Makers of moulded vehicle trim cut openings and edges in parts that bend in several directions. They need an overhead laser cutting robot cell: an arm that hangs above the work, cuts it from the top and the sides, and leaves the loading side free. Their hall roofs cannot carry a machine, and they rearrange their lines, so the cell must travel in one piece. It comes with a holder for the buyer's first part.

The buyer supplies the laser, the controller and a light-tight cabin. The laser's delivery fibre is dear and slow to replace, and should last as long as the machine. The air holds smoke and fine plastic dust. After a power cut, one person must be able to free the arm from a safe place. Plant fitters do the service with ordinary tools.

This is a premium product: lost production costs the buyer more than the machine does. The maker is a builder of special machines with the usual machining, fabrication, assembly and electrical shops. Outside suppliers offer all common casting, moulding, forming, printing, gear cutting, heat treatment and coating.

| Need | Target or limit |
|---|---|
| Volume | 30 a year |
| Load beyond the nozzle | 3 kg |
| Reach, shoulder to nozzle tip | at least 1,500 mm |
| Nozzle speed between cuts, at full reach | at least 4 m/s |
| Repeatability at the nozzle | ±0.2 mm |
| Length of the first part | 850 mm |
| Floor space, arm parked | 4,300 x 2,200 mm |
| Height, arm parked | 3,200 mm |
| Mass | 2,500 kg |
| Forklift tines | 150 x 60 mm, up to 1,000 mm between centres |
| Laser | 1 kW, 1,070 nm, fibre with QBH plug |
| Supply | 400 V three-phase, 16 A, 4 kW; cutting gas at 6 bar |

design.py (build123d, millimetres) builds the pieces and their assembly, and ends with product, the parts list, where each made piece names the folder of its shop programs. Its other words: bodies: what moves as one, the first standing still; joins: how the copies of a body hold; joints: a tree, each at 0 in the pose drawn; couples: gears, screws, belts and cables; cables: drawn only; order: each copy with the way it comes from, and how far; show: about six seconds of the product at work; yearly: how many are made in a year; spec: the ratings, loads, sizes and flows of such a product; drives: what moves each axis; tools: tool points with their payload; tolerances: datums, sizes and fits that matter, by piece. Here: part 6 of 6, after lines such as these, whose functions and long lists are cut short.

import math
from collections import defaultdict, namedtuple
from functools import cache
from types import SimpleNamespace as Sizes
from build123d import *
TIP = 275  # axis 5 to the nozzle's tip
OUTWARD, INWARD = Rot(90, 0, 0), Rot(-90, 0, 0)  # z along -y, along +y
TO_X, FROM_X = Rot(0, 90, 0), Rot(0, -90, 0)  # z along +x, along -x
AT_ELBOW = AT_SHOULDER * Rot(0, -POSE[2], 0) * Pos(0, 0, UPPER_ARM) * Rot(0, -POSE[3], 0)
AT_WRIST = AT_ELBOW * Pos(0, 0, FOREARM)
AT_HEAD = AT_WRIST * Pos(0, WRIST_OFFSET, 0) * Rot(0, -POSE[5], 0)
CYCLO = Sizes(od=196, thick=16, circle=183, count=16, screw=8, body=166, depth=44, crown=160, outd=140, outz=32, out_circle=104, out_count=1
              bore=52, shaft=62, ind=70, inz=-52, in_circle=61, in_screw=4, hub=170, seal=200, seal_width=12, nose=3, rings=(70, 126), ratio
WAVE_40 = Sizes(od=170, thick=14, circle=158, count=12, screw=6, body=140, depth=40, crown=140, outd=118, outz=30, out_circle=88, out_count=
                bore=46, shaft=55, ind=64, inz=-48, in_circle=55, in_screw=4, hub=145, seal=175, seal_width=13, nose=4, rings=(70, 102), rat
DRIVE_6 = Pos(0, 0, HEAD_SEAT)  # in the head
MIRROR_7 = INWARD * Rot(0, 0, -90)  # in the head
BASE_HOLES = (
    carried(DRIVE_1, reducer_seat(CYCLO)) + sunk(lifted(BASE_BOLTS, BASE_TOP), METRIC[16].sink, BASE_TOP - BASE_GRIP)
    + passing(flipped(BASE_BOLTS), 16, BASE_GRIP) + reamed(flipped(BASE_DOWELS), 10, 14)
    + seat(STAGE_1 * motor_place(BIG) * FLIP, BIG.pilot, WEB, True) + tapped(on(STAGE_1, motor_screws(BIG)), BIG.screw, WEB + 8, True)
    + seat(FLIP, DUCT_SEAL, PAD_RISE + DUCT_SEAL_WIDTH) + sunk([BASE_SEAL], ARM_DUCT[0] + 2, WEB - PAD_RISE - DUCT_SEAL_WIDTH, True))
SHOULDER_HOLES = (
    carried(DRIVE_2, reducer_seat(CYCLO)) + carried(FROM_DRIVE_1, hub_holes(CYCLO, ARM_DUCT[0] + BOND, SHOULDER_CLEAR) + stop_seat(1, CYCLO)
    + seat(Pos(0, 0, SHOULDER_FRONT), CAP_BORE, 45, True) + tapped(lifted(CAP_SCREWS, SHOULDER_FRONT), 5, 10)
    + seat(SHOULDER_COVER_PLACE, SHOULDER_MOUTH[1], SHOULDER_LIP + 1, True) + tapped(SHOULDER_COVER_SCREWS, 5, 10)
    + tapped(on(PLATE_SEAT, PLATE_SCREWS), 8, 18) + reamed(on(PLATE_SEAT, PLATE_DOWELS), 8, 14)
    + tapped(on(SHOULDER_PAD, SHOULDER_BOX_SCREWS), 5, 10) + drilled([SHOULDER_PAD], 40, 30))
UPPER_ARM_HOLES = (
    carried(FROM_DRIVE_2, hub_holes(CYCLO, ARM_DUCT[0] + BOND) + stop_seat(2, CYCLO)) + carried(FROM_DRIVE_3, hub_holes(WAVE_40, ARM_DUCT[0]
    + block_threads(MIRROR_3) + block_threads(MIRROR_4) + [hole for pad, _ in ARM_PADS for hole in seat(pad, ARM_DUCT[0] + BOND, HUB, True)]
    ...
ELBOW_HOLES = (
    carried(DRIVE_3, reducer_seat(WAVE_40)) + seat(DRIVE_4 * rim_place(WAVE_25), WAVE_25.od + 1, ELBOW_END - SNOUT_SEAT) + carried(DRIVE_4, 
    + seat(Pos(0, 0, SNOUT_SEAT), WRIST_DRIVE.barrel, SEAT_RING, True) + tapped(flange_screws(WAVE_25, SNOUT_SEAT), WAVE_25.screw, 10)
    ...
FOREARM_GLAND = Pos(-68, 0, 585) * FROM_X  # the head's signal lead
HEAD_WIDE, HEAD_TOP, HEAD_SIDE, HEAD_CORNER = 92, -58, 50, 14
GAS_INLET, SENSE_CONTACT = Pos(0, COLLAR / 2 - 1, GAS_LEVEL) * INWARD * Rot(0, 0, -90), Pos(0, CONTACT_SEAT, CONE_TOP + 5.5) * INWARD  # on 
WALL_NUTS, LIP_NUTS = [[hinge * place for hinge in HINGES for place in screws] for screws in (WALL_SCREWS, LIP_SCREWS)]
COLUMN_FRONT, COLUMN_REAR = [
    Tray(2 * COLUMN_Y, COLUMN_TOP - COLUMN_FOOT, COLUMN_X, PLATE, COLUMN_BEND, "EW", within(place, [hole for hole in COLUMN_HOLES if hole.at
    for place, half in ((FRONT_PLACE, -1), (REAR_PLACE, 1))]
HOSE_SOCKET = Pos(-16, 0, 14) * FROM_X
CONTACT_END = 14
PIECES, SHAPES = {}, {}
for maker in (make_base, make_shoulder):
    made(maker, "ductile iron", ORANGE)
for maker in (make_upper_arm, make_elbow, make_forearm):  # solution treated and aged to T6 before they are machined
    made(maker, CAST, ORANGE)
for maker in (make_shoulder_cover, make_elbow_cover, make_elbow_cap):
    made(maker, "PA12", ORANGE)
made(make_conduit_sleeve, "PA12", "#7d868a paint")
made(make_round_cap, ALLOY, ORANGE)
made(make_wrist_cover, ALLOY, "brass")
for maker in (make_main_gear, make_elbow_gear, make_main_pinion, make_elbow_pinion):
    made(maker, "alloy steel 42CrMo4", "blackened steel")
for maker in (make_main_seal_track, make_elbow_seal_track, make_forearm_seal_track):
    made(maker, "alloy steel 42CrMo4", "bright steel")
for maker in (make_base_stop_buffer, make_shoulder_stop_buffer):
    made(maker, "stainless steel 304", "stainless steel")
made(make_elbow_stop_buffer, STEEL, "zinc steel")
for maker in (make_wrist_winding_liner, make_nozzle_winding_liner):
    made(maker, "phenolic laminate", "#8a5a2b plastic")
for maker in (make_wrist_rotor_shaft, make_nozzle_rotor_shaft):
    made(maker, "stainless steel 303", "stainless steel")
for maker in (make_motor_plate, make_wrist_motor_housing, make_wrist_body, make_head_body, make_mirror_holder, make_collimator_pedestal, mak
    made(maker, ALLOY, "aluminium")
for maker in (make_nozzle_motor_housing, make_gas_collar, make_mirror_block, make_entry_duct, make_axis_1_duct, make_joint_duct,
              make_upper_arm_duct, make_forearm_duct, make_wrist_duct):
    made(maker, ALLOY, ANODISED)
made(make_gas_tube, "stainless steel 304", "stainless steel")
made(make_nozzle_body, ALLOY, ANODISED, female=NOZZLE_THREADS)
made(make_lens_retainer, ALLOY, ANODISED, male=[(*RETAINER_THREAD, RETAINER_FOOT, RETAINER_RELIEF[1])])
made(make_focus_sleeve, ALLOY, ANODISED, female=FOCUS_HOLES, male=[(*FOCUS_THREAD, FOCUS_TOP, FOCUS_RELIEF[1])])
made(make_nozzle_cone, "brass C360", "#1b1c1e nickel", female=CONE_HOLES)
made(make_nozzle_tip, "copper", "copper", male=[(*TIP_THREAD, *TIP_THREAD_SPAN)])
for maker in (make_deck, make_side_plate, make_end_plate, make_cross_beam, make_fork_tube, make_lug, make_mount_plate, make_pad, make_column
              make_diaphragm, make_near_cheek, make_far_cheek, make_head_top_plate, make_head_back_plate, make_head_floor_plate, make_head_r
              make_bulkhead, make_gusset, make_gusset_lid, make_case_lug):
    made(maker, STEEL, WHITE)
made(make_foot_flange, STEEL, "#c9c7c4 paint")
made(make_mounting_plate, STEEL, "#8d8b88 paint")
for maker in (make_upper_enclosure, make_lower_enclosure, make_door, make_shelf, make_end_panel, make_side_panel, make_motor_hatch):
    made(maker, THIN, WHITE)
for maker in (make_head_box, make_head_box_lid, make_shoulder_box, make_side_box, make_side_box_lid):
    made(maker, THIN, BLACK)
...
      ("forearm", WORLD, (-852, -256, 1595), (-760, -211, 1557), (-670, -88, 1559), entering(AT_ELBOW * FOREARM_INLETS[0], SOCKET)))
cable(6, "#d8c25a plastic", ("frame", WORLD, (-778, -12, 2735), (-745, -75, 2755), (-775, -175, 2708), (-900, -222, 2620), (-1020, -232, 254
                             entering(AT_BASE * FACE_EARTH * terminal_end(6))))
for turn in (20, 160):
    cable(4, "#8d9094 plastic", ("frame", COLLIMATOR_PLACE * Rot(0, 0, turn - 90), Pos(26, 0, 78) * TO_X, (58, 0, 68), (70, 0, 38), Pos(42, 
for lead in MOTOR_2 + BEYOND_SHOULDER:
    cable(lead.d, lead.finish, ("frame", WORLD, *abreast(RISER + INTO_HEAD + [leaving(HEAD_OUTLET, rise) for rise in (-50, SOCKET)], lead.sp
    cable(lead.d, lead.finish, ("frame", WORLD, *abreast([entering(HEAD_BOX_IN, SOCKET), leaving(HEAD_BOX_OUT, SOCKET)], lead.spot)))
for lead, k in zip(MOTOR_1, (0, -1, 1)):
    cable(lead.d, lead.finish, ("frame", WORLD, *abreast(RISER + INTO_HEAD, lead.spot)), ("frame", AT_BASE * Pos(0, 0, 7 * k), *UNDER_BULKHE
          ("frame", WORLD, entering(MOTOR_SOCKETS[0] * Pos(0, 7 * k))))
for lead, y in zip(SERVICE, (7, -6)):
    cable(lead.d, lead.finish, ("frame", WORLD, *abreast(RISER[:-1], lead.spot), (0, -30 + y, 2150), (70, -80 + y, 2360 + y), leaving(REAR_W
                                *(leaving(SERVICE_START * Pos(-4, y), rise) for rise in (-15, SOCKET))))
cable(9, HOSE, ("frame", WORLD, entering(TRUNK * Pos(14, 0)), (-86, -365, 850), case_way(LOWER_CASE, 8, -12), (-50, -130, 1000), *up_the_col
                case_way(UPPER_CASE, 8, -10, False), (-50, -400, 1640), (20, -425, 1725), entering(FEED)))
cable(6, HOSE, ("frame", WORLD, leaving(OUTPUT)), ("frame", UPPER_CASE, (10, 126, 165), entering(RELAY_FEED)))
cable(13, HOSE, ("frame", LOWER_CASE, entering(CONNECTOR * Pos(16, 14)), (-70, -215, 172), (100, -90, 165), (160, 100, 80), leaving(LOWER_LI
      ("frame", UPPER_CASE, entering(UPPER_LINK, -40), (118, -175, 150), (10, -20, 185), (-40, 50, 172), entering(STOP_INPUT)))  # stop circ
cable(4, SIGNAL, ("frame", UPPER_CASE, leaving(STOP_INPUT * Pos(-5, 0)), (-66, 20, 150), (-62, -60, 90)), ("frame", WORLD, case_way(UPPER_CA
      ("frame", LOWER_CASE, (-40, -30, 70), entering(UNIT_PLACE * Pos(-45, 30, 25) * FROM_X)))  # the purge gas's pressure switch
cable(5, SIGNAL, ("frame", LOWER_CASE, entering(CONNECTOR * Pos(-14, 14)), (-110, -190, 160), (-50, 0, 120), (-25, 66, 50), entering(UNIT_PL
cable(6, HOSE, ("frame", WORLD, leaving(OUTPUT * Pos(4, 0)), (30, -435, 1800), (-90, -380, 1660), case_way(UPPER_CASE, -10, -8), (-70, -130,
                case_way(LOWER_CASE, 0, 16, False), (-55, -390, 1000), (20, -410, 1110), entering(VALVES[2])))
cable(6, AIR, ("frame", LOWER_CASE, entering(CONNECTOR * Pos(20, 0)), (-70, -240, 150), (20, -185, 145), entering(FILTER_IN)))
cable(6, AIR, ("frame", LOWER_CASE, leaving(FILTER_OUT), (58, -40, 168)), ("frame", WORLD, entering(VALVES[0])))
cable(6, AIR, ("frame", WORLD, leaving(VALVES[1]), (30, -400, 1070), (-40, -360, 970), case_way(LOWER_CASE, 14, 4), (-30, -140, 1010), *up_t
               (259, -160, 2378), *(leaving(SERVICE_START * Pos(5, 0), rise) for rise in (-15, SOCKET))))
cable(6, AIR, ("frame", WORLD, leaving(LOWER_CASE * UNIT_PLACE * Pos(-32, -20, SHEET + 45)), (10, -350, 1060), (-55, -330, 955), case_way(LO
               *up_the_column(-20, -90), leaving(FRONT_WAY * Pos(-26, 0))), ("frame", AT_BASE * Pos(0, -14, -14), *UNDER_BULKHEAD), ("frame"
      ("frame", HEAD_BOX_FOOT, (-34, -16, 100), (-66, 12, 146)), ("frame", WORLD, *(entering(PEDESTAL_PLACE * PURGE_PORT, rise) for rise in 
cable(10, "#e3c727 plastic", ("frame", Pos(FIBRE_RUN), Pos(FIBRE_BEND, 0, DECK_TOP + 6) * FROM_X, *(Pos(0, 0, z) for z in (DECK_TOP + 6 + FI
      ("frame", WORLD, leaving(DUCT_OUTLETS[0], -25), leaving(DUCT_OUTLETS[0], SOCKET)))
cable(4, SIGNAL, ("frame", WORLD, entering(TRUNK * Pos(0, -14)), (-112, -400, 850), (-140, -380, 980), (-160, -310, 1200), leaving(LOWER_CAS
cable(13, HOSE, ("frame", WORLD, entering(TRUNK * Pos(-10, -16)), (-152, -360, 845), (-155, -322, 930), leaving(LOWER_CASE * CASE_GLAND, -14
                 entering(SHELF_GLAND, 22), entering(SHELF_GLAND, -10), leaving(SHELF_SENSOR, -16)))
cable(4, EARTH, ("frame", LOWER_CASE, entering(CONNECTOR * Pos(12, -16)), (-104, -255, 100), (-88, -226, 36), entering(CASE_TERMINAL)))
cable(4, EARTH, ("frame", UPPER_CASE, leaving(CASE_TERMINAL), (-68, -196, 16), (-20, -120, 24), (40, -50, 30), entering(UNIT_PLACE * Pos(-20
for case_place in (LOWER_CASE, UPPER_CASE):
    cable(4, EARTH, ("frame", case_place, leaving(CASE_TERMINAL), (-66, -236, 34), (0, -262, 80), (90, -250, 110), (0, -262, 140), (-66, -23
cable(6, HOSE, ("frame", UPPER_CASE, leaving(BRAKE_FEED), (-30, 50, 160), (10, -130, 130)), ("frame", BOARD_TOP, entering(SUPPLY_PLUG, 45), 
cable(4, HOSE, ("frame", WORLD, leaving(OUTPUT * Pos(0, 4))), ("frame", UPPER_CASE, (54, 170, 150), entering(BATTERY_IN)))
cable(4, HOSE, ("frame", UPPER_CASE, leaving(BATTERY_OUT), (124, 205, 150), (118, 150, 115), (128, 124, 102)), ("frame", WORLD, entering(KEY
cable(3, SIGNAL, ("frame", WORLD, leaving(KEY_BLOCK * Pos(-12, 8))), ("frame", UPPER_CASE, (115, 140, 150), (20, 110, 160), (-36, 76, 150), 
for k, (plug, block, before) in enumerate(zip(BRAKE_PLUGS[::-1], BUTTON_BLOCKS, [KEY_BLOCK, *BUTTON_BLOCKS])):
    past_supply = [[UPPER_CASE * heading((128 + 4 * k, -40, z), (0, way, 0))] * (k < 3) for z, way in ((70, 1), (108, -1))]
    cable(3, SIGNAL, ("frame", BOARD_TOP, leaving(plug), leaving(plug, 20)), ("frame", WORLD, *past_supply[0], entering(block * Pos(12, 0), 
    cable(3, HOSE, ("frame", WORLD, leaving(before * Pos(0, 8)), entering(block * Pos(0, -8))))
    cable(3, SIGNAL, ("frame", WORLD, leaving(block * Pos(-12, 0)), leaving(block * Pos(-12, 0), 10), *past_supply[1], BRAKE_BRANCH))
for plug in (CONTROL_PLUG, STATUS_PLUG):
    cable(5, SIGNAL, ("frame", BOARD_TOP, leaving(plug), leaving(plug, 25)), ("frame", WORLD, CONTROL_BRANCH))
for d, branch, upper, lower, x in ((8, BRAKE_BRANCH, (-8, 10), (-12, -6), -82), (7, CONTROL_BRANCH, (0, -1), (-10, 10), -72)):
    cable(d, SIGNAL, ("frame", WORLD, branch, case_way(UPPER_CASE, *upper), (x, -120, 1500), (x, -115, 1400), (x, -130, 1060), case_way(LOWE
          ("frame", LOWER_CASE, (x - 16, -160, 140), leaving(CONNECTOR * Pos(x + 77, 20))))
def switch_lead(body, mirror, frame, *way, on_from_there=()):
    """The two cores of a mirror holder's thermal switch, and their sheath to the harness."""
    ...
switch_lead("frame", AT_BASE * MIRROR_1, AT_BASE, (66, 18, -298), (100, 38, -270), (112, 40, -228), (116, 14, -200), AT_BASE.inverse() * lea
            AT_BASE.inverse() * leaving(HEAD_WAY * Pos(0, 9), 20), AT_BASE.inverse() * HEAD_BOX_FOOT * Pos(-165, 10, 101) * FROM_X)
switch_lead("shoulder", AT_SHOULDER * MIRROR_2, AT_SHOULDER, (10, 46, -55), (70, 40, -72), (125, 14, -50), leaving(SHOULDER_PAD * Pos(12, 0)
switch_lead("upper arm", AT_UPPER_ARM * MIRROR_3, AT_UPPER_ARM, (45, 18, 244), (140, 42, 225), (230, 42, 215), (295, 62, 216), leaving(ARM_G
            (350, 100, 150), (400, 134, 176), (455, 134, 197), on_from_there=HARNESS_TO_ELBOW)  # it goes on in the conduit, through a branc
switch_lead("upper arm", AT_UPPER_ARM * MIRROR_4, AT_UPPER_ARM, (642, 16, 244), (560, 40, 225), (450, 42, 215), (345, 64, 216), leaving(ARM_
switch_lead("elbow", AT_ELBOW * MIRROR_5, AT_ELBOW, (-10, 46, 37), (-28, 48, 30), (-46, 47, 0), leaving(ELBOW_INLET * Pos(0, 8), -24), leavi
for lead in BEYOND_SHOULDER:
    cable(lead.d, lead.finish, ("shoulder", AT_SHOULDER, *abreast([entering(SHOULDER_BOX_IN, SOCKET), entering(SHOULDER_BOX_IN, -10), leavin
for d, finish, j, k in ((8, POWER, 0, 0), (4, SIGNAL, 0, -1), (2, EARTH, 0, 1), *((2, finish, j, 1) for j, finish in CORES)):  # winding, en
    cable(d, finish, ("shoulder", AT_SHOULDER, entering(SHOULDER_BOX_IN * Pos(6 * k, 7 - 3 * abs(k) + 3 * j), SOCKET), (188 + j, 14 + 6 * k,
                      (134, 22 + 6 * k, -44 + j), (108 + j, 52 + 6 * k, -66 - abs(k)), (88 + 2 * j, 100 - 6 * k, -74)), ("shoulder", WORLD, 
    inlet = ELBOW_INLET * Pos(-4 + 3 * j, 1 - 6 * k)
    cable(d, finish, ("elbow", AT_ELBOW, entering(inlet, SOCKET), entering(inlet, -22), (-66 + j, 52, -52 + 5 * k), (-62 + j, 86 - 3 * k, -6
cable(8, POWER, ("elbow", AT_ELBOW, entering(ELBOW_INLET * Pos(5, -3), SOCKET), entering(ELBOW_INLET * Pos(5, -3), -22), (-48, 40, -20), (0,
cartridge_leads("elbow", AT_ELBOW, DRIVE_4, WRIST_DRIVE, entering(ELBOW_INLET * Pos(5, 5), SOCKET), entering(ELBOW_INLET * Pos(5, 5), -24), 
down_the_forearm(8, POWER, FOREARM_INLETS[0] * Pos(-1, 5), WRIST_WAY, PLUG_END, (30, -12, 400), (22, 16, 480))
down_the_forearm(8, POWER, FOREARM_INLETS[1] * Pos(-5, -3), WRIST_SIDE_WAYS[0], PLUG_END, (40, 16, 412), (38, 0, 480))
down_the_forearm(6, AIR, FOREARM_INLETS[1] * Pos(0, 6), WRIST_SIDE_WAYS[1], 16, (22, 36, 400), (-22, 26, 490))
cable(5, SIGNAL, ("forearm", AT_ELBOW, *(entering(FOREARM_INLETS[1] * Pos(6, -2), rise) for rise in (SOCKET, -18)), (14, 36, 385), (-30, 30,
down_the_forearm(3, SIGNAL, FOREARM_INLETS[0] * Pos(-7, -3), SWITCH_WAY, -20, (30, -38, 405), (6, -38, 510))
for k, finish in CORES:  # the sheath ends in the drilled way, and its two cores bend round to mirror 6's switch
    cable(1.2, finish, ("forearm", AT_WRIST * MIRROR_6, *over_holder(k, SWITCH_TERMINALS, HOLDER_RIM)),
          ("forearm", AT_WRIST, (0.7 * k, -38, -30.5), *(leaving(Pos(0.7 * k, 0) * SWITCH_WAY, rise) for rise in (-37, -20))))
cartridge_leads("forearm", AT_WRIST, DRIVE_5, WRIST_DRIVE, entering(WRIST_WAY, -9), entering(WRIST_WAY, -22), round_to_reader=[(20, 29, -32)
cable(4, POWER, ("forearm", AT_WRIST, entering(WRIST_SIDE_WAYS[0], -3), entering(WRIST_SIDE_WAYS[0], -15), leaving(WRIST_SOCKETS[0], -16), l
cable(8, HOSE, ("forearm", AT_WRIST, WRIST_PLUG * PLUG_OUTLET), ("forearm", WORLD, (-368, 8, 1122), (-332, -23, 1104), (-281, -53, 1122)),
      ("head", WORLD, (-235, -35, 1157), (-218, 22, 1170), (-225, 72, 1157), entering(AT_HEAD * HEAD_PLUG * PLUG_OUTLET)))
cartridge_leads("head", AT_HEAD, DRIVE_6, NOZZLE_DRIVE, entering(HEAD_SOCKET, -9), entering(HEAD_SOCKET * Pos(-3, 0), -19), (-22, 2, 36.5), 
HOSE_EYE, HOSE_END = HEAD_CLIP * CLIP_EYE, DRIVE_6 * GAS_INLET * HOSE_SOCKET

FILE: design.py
cable(6, AIR, ("forearm", AT_WRIST, leaving(WRIST_GAS * HOSE_SOCKET, -10), leaving(WRIST_GAS * HOSE_SOCKET)), ("forearm", WORLD, (-258, 63, 1271), (-258, 100, 1308)),
      ("head", WORLD, (-258, 157, 1325), (-257, 203, 1288), (-257, 207, 1237)), ("head", AT_HEAD, HOSE_EYE, (-55, 34, 62), (-28, 54, 108), entering(HOSE_END, 6), entering(HOSE_END, -10)))
SENSOR_INLET, SENSOR_OUTLET = Pos(0, -15, HEAD_TOP - 32) * OUTWARD, Pos(-15, 0, HEAD_TOP - 32) * FROM_X  # mirror 7's switch is looped through the amplifier's plug
cable(5, SIGNAL, ("forearm", AT_ELBOW, leaving(FOREARM_GLAND, 14)), ("forearm", WORLD, (-218, 10, 1373), (-230, 40, 1421)), ("head", WORLD, (-285, 76, 1421), (-320, 90, 1365), (-319, 107, 1308)), ("head", AT_HEAD, entering(SENSOR_INLET)))
cable(3, HOSE, ("head", AT_HEAD, leaving(SENSOR_OUTLET), (-50, 14, -66), HOSE_EYE * Pos(0, 4.6), (-55, 39, 62), (-30, 59, 108), (-13, 58, 180), entering(DRIVE_6 * SENSE_CONTACT, CONTACT_END)))
switch_lead("head", AT_HEAD * MIRROR_7, AT_HEAD, (-1, 48, 30.5), (-8, 57, 32), (-30, 60, 20), (-54, 52, -10), (-52, 30, -62), entering(SENSOR_OUTLET * Pos(0, 4)))

# ---------------------------------------------------------------- A trim cut along the fixture: seconds, axes 1 to 6
CUT = [(1.0, 0, -20, -62, 0, 82, 0), (0.7, -27.6, -44.3, -54.8, 22.6, 96.5, -60), (0.3, -33.7, -44.1, -53.1, 37.4, 97, -70), (0.4, -9.5, -49.1, -53.5, 14, 107.4, -30),
       (0.4, 21, -52.9, -48.5, -18.3, 105.4, 20), (0.4, 43.8, -50.8, -43.1, -40.8, 93.1, 70), (0.4, 57.6, -44.6, -34.9, -59.9, 80.3, 120), (0.5, 63.3, -40.1, -18.8, -85.3, 75.2, 170),
       (0.3, 62.7, -41.9, -17.4, -91.2, 62.4, 220), (0.3, 75.3, -36, -31.5, -84, 69.9, 200), (0.9, 0, -20, -62, 0, 82, 0), (1.0, 0, 0, 0, 0, 0, 0)]
SHOW = [{"move": {f"axis {k + 1}": angle for k, angle in enumerate(angles)}, "seconds": seconds} for seconds, *angles in CUT]


def registers(holes):
    """The H7 bores that centre a reducer or its output."""
    sizes = {size for reducer in (CYCLO, WAVE_40) for size in (reducer.body, reducer.outd)}
    return {"general": "ISO 2768-mK", "features": [{"at": point(hole.at * Pos(0, 0, -hole.depth / 2)), "d": hole.d, "size": "H7"} for hole in holes if hole.kind == "seat" and hole.d in sizes]}

def copies(name):
    shape = SHAPES[name]()
    return [shape.moved(place) for place in PLACES[name]]


if __name__ == "__main__":
    assembly = Compound(children=[
        *copies("Base"),  # Base
        *copies("Shoulder"),  # Shoulder
        *copies("Upper arm"),  # Upper arm
        *copies("Elbow"),  # Elbow
        *copies("Forearm"),  # Forearm
        *copies("Shoulder cover"),  # Shoulder cover
        *copies("Elbow cover"),  # Elbow cover
        *copies("Elbow cap"),  # Elbow cap
        *copies("Conduit sleeve"),  # Conduit sleeve
        *copies("Round cap"),  # Round cap
        *copies("Wrist cover"),  # Wrist cover
        *copies("Main gear"),  # Main gear
        *copies("Elbow gear"),  # Elbow gear
        *copies("Main pinion"),  # Main pinion
        *copies("Elbow pinion"),  # Elbow pinion
        *copies("Main seal track"),  # Main seal track
        *copies("Elbow seal track"),  # Elbow seal track
        *copies("Forearm seal track"),  # Forearm seal track
        *copies("Base stop buffer"),  # Base stop buffer
        *copies("Shoulder stop buffer"),  # Shoulder stop buffer
        *copies("Elbow stop buffer"),  # Elbow stop buffer
        *copies("Wrist winding liner"),  # Wrist winding liner
        *copies("Nozzle winding liner"),  # Nozzle winding liner
        *copies("Wrist rotor shaft"),  # Wrist rotor shaft
        *copies("Nozzle rotor shaft"),  # Nozzle rotor shaft
        *copies("Motor plate"),  # Motor plate
        *copies("Wrist motor housing"),  # Wrist motor housing
        *copies("Wrist body"),  # Wrist body
        *copies("Head body"),  # Head body
        *copies("Mirror holder"),  # Mirror holder
        *copies("Collimator pedestal"),  # Collimator pedestal
        *copies("Sleeve post"),  # Sleeve post
        *copies("Duct bush"),  # Duct bush
        *copies("Nozzle motor housing"),  # Nozzle motor housing
        *copies("Gas collar"),  # Gas collar
        *copies("Mirror block"),  # Mirror block
        *copies("Entry duct"),  # Entry duct
        *copies("Axis 1 duct"),  # Axis 1 duct
        *copies("Joint duct"),  # Joint duct
        *copies("Upper arm duct"),  # Upper arm duct
        *copies("Forearm duct"),  # Forearm duct
        *copies("Wrist duct"),  # Wrist duct
        *copies("Gas tube"),  # Gas tube
        *copies("Nozzle body"),  # Nozzle body
        *copies("Lens retainer"),  # Lens retainer
        *copies("Focus sleeve"),  # Focus sleeve
        *copies("Nozzle cone"),  # Nozzle cone
        *copies("Nozzle tip"),  # Nozzle tip
        *copies("Deck"),  # Deck
        *copies("Side plate"),  # Side plate
        *copies("End plate"),  # End plate
        *copies("Cross beam"),  # Cross beam
        *copies("Fork tube"),  # Fork tube
        *copies("Lug"),  # Lug
        *copies("Mount plate"),  # Mount plate
        *copies("Pad"),  # Pad
        *copies("Column front"),  # Column front
        *copies("Column rear"),  # Column rear
        *copies("Diaphragm"),  # Diaphragm
        *copies("Near cheek"),  # Near cheek
        *copies("Far cheek"),  # Far cheek
        *copies("Head top plate"),  # Head top plate
        *copies("Head back plate"),  # Head back plate
        *copies("Head floor plate"),  # Head floor plate
        *copies("Head roof plate"),  # Head roof plate
        *copies("Bulkhead"),  # Bulkhead
        *copies("Gusset"),  # Gusset
        *copies("Gusset lid"),  # Gusset lid
        *copies("Case lug"),  # Case lug
        *copies("Foot flange"),  # Foot flange
        *copies("Mounting plate"),  # Mounting plate
        *copies("Upper enclosure"),  # Upper enclosure
        *copies("Lower enclosure"),  # Lower enclosure
        *copies("Door"),  # Door
        *copies("Shelf"),  # Shelf
        *copies("End panel"),  # End panel
        *copies("Side panel"),  # Side panel
        *copies("Motor hatch"),  # Motor hatch
        *copies("Head box"),  # Head box
        *copies("Head box lid"),  # Head box lid
        *copies("Shoulder box"),  # Shoulder box
        *copies("Side box"),  # Side box
        *copies("Side box lid"),  # Side box lid
        *copies("Side box plate"),  # Side box plate
        *copies("Side box rib"),  # Side box rib
        *copies("Top cover"),  # Top cover
        *copies("Lower cable duct"),  # Lower cable duct
        *copies("Upper cable duct"),  # Upper cable duct
        *copies("Box strip"),  # Box strip
        *copies("Stand leg"),  # Stand leg
        *copies("End rail"),  # End rail
        *copies("Side rail"),  # Side rail
        *copies("Stand shoe"),  # Stand shoe
        *copies("Fixture plate"),  # Fixture plate
        *copies("End rib"),  # End rib
        *copies("Cross rib"),  # Cross rib
        *copies("Horn rib"),  # Horn rib
        *copies("Long rib"),  # Long rib
        *copies("Brake board"),  # Brake board
        *copies("Main reducer housing"),  # Main reducer housing
        *copies("Main reducer output"),  # Main reducer output
        *copies("Main reducer input"),  # Main reducer input
        *copies("Elbow reducer housing"),  # Elbow reducer housing
        *copies("Elbow reducer output"),  # Elbow reducer output
        *copies("Elbow reducer input"),  # Elbow reducer input
        *copies("Wrist reducer housing"),  # Wrist reducer housing
        *copies("Wrist reducer output"),  # Wrist reducer output
        *copies("Wrist reducer input"),  # Wrist reducer input
        *copies("Nozzle reducer housing"),  # Nozzle reducer housing
        *copies("Nozzle reducer output"),  # Nozzle reducer output
        *copies("Nozzle reducer input"),  # Nozzle reducer input
        *copies("Main motor stator"),  # Main motor stator
        *copies("Main motor rotor"),  # Main motor rotor
        *copies("Elbow motor stator"),  # Elbow motor stator
        *copies("Elbow motor rotor"),  # Elbow motor rotor
        *copies("Wrist motor stator"),  # Wrist motor stator
        *copies("Wrist motor rotor"),  # Wrist motor rotor
        *copies("Wrist brake body"),  # Wrist brake body
        *copies("Wrist brake disc"),  # Wrist brake disc
        *copies("Wrist encoder ring"),  # Wrist encoder ring
        *copies("Wrist encoder reader"),  # Wrist encoder reader
        *copies("Nozzle motor stator"),  # Nozzle motor stator
        *copies("Nozzle motor rotor"),  # Nozzle motor rotor
        *copies("Nozzle brake body"),  # Nozzle brake body
        *copies("Nozzle brake disc"),  # Nozzle brake disc
        *copies("Nozzle encoder ring"),  # Nozzle encoder ring
        *copies("Nozzle encoder reader"),  # Nozzle encoder reader
        *copies("Rotor bearing outer"),  # Rotor bearing outer
        *copies("Rotor bearing inner"),  # Rotor bearing inner
        *copies("Brake key"),  # Brake key
        *copies("Main lip seal"),  # Main lip seal
        *copies("Elbow lip seal"),  # Elbow lip seal
        *copies("Forearm lip seal"),  # Forearm lip seal
        *copies("Arm duct seal"),  # Arm duct seal
        *copies("Forearm duct seal"),  # Forearm duct seal
        *copies("Wrist duct seal"),  # Wrist duct seal
        *copies("Buffer cup"),  # Buffer cup
        *copies("Mirror"),  # Mirror
        *copies("Cover glass"),  # Cover glass
        *copies("Glass keeper"),  # Glass keeper
        *copies("Nozzle insulator"),  # Nozzle insulator
        *copies("Sense contact"),  # Sense contact
        *copies("Lens"),  # Lens
        *copies("Lens ring"),  # Lens ring
        *copies("Glass ring"),  # Glass ring
        *copies("Cone ring"),  # Cone ring
        *copies("Collar ring"),  # Collar ring
        *copies("Holder ring"),  # Holder ring
        *copies("Gear case ring"),  # Gear case ring
        *copies("Output ring 70"),  # Output ring 70
        *copies("Output ring 102"),  # Output ring 102
        *copies("Output ring 126"),  # Output ring 126
        *copies("Setting screw"),  # Setting screw
        *copies("Thermal switch"),  # Thermal switch
        *copies("Oil plug"),  # Oil plug
        *copies("Hub screw"),  # Hub screw
        *copies("Forearm screw"),  # Forearm screw
        *copies("Collimator"),  # Collimator
        *copies("Sensor stem"),  # Sensor stem
        *copies("Sensor case"),  # Sensor case
        *copies("Tip sensor"),  # Tip sensor
        *copies("Conduit fitting"),  # Conduit fitting
        *copies("Fitting nut"),  # Fitting nut
        *copies("Fibre fitting"),  # Fibre fitting
        *copies("Fibre fitting nut"),  # Fibre fitting nut
        *copies("Cable gland"),  # Cable gland
        *copies("Metal gland"),  # Metal gland
        *copies("Gland nut"),  # Gland nut
        *copies("Lead gland"),  # Lead gland
        *copies("Vent plug"),  # Vent plug
        *copies("Motor socket"),  # Motor socket
        *copies("Motor plug"),  # Motor plug
        *copies("Angled motor plug"),  # Angled motor plug
        *copies("Lead clip"),  # Lead clip
        *copies("Hinge wall leaf"),  # Hinge wall leaf
        *copies("Hinge door leaf"),  # Hinge door leaf
        *copies("Release button"),  # Release button
        *copies("Release key switch"),  # Release key switch
        *copies("Contact block"),  # Contact block
        *copies("Door gasket"),  # Door gasket
        *copies("Leg cap"),  # Leg cap
        *copies("Gas fitting"),  # Gas fitting
        *copies("Gas elbow"),  # Gas elbow
        *copies("Conduit clamp"),  # Conduit clamp
        *copies("Port plug"),  # Port plug
        *copies("Compression limiter"),  # Compression limiter
        *copies("Rail sleeve"),  # Rail sleeve
        *copies("Nut M6"),  # Nut M6
        *copies("Nut M8"),  # Nut M8
        *copies("Lock nut M20"),  # Lock nut M20
        *copies("Weld nut"),  # Weld nut
        *copies("Clinch nut"),  # Clinch nut
        *copies("Earth stud"),  # Earth stud
        *copies("Ring terminal M3"),  # Ring terminal M3
        *copies("Toothed washer M3"),  # Toothed washer M3
        *copies("Ring terminal M6"),  # Ring terminal M6
        *copies("Toothed washer M6"),  # Toothed washer M6
        *copies("Grommet 32"),  # Grommet 32
        *copies("Grommet 50"),  # Grommet 50
        *copies("Grommet 80"),  # Grommet 80
        *copies("Lifting eye"),  # Lifting eye
        *copies("Levelling mount"),  # Levelling mount
        *copies("Lamp foot"),  # Lamp foot
        *copies("Lamp lens"),  # Lamp lens
        *copies("Lamp cap"),  # Lamp cap
        *copies("Filter grille"),  # Filter grille
        *copies("Supply connector"),  # Supply connector
        *copies("Power supply"),  # Power supply
        *copies("Safety relay"),  # Safety relay
        *copies("Release battery"),  # Release battery
        *copies("Gas filter"),  # Gas filter
        *copies("Valve block"),  # Valve block
        *copies("Dowel 16x50"),  # Dowel 16x50
        *copies("Screw M16x40, thread lock"),  # Screw M16x40, thread lock
        *copies("Set screw M12x30, thread lock"),  # Set screw M12x30, thread lock
        *copies("Dowel 10x30"),  # Dowel 10x30
        *copies("Diamond pin 10x30"),  # Diamond pin 10x30
        *copies("Screw M4x30, thread lock"),  # Screw M4x30, thread lock
        *copies("Screw M8x35, thread lock"),  # Screw M8x35, thread lock
        *copies("Set screw M5x6, thread lock"),  # Set screw M5x6, thread lock
        *copies("Screw M8x25, thread lock"),  # Screw M8x25, thread lock
        *copies("Screw M16x50, thread lock"),  # Screw M16x50, thread lock
        *copies("Stop pin 12x60"),  # Stop pin 12x60
        *copies("Diamond pin 8x20"),  # Diamond pin 8x20
        *copies("Dowel 8x24"),  # Dowel 8x24
        *copies("Diamond pin 8x24"),  # Diamond pin 8x24
        *copies("Screw M8x30, thread lock"),  # Screw M8x30, thread lock
        *copies("Dowel 4x12"),  # Dowel 4x12
        *copies("Diamond pin 4x12"),  # Diamond pin 4x12
        *copies("Screw M4x55, thread lock"),  # Screw M4x55, thread lock
        *copies("Stop pin 8x40"),  # Stop pin 8x40
        *copies("Diamond pin 6x16"),  # Diamond pin 6x16
        *copies("Set screw M8x8, thread lock"),  # Set screw M8x8, thread lock
        *copies("Screw M4x35, thread lock"),  # Screw M4x35, thread lock
        *copies("Screw M6x30, thread lock"),  # Screw M6x30, thread lock
        *copies("Screw M5x25, thread lock"),  # Screw M5x25, thread lock
        *copies("Screw M3x10, thread lock"),  # Screw M3x10, thread lock
        *copies("Screw M4x16, thread lock"),  # Screw M4x16, thread lock
        *copies("Button screw M3x10, thread lock"),  # Button screw M3x10, thread lock
        *copies("Screw M3x8"),  # Screw M3x8
        *copies("Screw M4x22, thread lock"),  # Screw M4x22, thread lock
        *copies("Screw M4x25, thread lock"),  # Screw M4x25, thread lock
        *copies("Set screw M3x10, thread lock"),  # Set screw M3x10, thread lock
        *copies("Screw M3x14, thread lock"),  # Screw M3x14, thread lock
        *copies("Button screw M3x14, thread lock"),  # Button screw M3x14, thread lock
        *copies("Screw M3x50, thread lock"),  # Screw M3x50, thread lock
        *copies("Screw M3x8, thread lock"),  # Screw M3x8, thread lock
        *copies("Button screw M3x8, thread lock"),  # Button screw M3x8, thread lock
        *copies("Screw M3x4"),  # Screw M3x4
        *copies("Screw M4x8, thread lock"),  # Screw M4x8, thread lock
        *copies("Button screw M5x10, thread lock"),  # Button screw M5x10, thread lock
        *copies("Screw M3x20, thread lock"),  # Screw M3x20, thread lock
        *copies("Screw M3x55, thread lock"),  # Screw M3x55, thread lock
        *copies("Screw M4x70, thread lock"),  # Screw M4x70, thread lock
        *copies("Screw M5x14, thread lock"),  # Screw M5x14, thread lock
        *copies("Screw M5x12, thread lock"),  # Screw M5x12, thread lock
        *copies("Spacer M5x55"),  # Spacer M5x55
        *copies("Button screw M5x12, thread lock"),  # Button screw M5x12, thread lock
        *copies("Screw M8x50, thread lock"),  # Screw M8x50, thread lock
        *copies("Screw M8x55, thread lock"),  # Screw M8x55, thread lock
        *copies("Screw M8x140, thread lock"),  # Screw M8x140, thread lock
        *copies("Screw M6x20, thread lock"),  # Screw M6x20, thread lock
        *copies("Spacer M6x175"),  # Spacer M6x175
        *copies("Button screw M6x12"),  # Button screw M6x12
        *copies("Button screw M4x8"),  # Button screw M4x8
        *copies("Button screw M5x12"),  # Button screw M5x12
        *copies("Screw M6x12"),  # Screw M6x12
        *copies("Spacer M6x120"),  # Spacer M6x120
        *copies("Screw M4x10"),  # Screw M4x10
        *copies("Screw M6x16"),  # Screw M6x16
        *copies("Spacer M6x210"),  # Spacer M6x210
        *copies("Screw M5x16"),  # Screw M5x16
        *copies("Spacer M3x10"),  # Spacer M3x10
        *copies("Button screw M3x6"),  # Button screw M3x6
        *copies("Spacer M5x95"),  # Spacer M5x95
        *copies("Button screw M8x16"),  # Button screw M8x16
        *copies("Spacer M6x105"),  # Spacer M6x105
        *copies("Screw M10x20, thread lock"),  # Screw M10x20, thread lock
        *copies("Screw M8x70, thread lock"),  # Screw M8x70, thread lock
    ])

product = {
    "name": "Laser cutting robot arm, slant-hung on its column",
    "yearly": 30,
    "pieces": PIECES,
    "bodies": dict(BODIES),
    "joins": JOINS,
    "joints": JOINTS,
    "couples": COUPLES,
    "drives": DRIVES,
    "tools": [{"on": "Nozzle tip-1", "at": point(AT_HEAD * Pos(0, 0, TIP)), "payload_kg": 3}],
    # 400 V, three phases, 16 A, from the controller's cabinet to the supply connector: its six servo drivers (18 A peak for axes 1 and 2, 9 A for axis 3,
    #   4 A for axes 4 to 6) reach motors and encoders by the orange harness: column, head (motor 1), head box, shoulder box (2), elbow (3, 4), forearm (5);
    #   drive 6 by the cable duct and the service conduit to the forearm. Drives 4 to 6 each have a hybrid cable of 8 (4 x 0.5 mm2, and a pair each for brake and encoder);
    #   those of 5 and 6 plug into the wrist, and a black one crosses axis 5 between two plugs. Each motor's cable has an earth core, which earths the link that carries it.
    # 400 V, 1 A, by the black feed to the power supply in the upper enclosure.
    # 24 V, 10 A, from the power supply: to the valve block, and through both contacts of the safety relay to the brake board beside it
    #   (six fused outputs of 0.8 A at most, one grey lead to each brake; each reports its coil's voltage, and the controller tests all six before it starts).
    # Stop: the cell's buttons and doors open the safety relay in two channels, by the black lead between the enclosures. At once it opens the laser's interlock and shutter,
    #   and the drivers brake the arm; after 0.5 s it cuts the brakes' 24 V, and 0.1 s later the drivers' torque.
    # Brake release: the key switch opens both channels of the relay, so that drivers and laser stay off, and gives the six buttons 24 V from the release battery, which the power supply keeps charged.
    #   A button, while it is held, changes both poles of its brake over from the board to that feed. The arm is slung first; contacts in the controller's cabinet that close without power must short the windings and damp its fall.
    # The laser's interlock also runs in series through the purge gas's pressure switch, the thermal switches of the seven mirror holders and the height sensor's contact,
    #   which opens if the tip touches the work or the cone breaks off, and then also stops the arm.
    # 24 V signals of the controller, by the grey leads: the brake board's six inputs and six reports, the valves, the signal lamp, the tip sensor, which proves the axes' zeros at each start,
    #   and the height sensor, by which the controller holds the tip's gap; a coaxial lead joins its amplifier to the contact on the cone.
    # Cutting gas, 6 bar: connector, filter, valve block, cable duct, service conduit, forearm, wrist, gas collar, nozzle below the cover glass.
    # Purge gas: valve block, column, pedestal, beam ducts, gas tube, out above the lens.
    # The fibre and its cooling water run up the cable duct to the collimator. The laser and the controller stand in cabinets of their own, with the mains fuses.
    "cables": CABLES,
    "order": cell.steps,
    "show": SHOW,
    "tolerances": {"Base": registers(BASE_HOLES), "Shoulder": registers(SHOULDER_HOLES), "Upper arm": registers(UPPER_ARM_HOLES), "Elbow": registers(ELBOW_HOLES),
                   "together": [["Pad", "Foot flange"]]},  # the column's dowels are reamed once it stands plumb
    "spec": {"grams": 2065000,
             "volts": 400, "watts": 4000,
             "flows": [{"of": "air", "bar": 6, "in": point(AT_NOZZLE * GAS_INLET * HOSE_SOCKET * Pos(0, 0, -2)), "out": point(AT_HEAD * Pos(0, 0, TIP - 1)), "bore": 1.4}]},
}
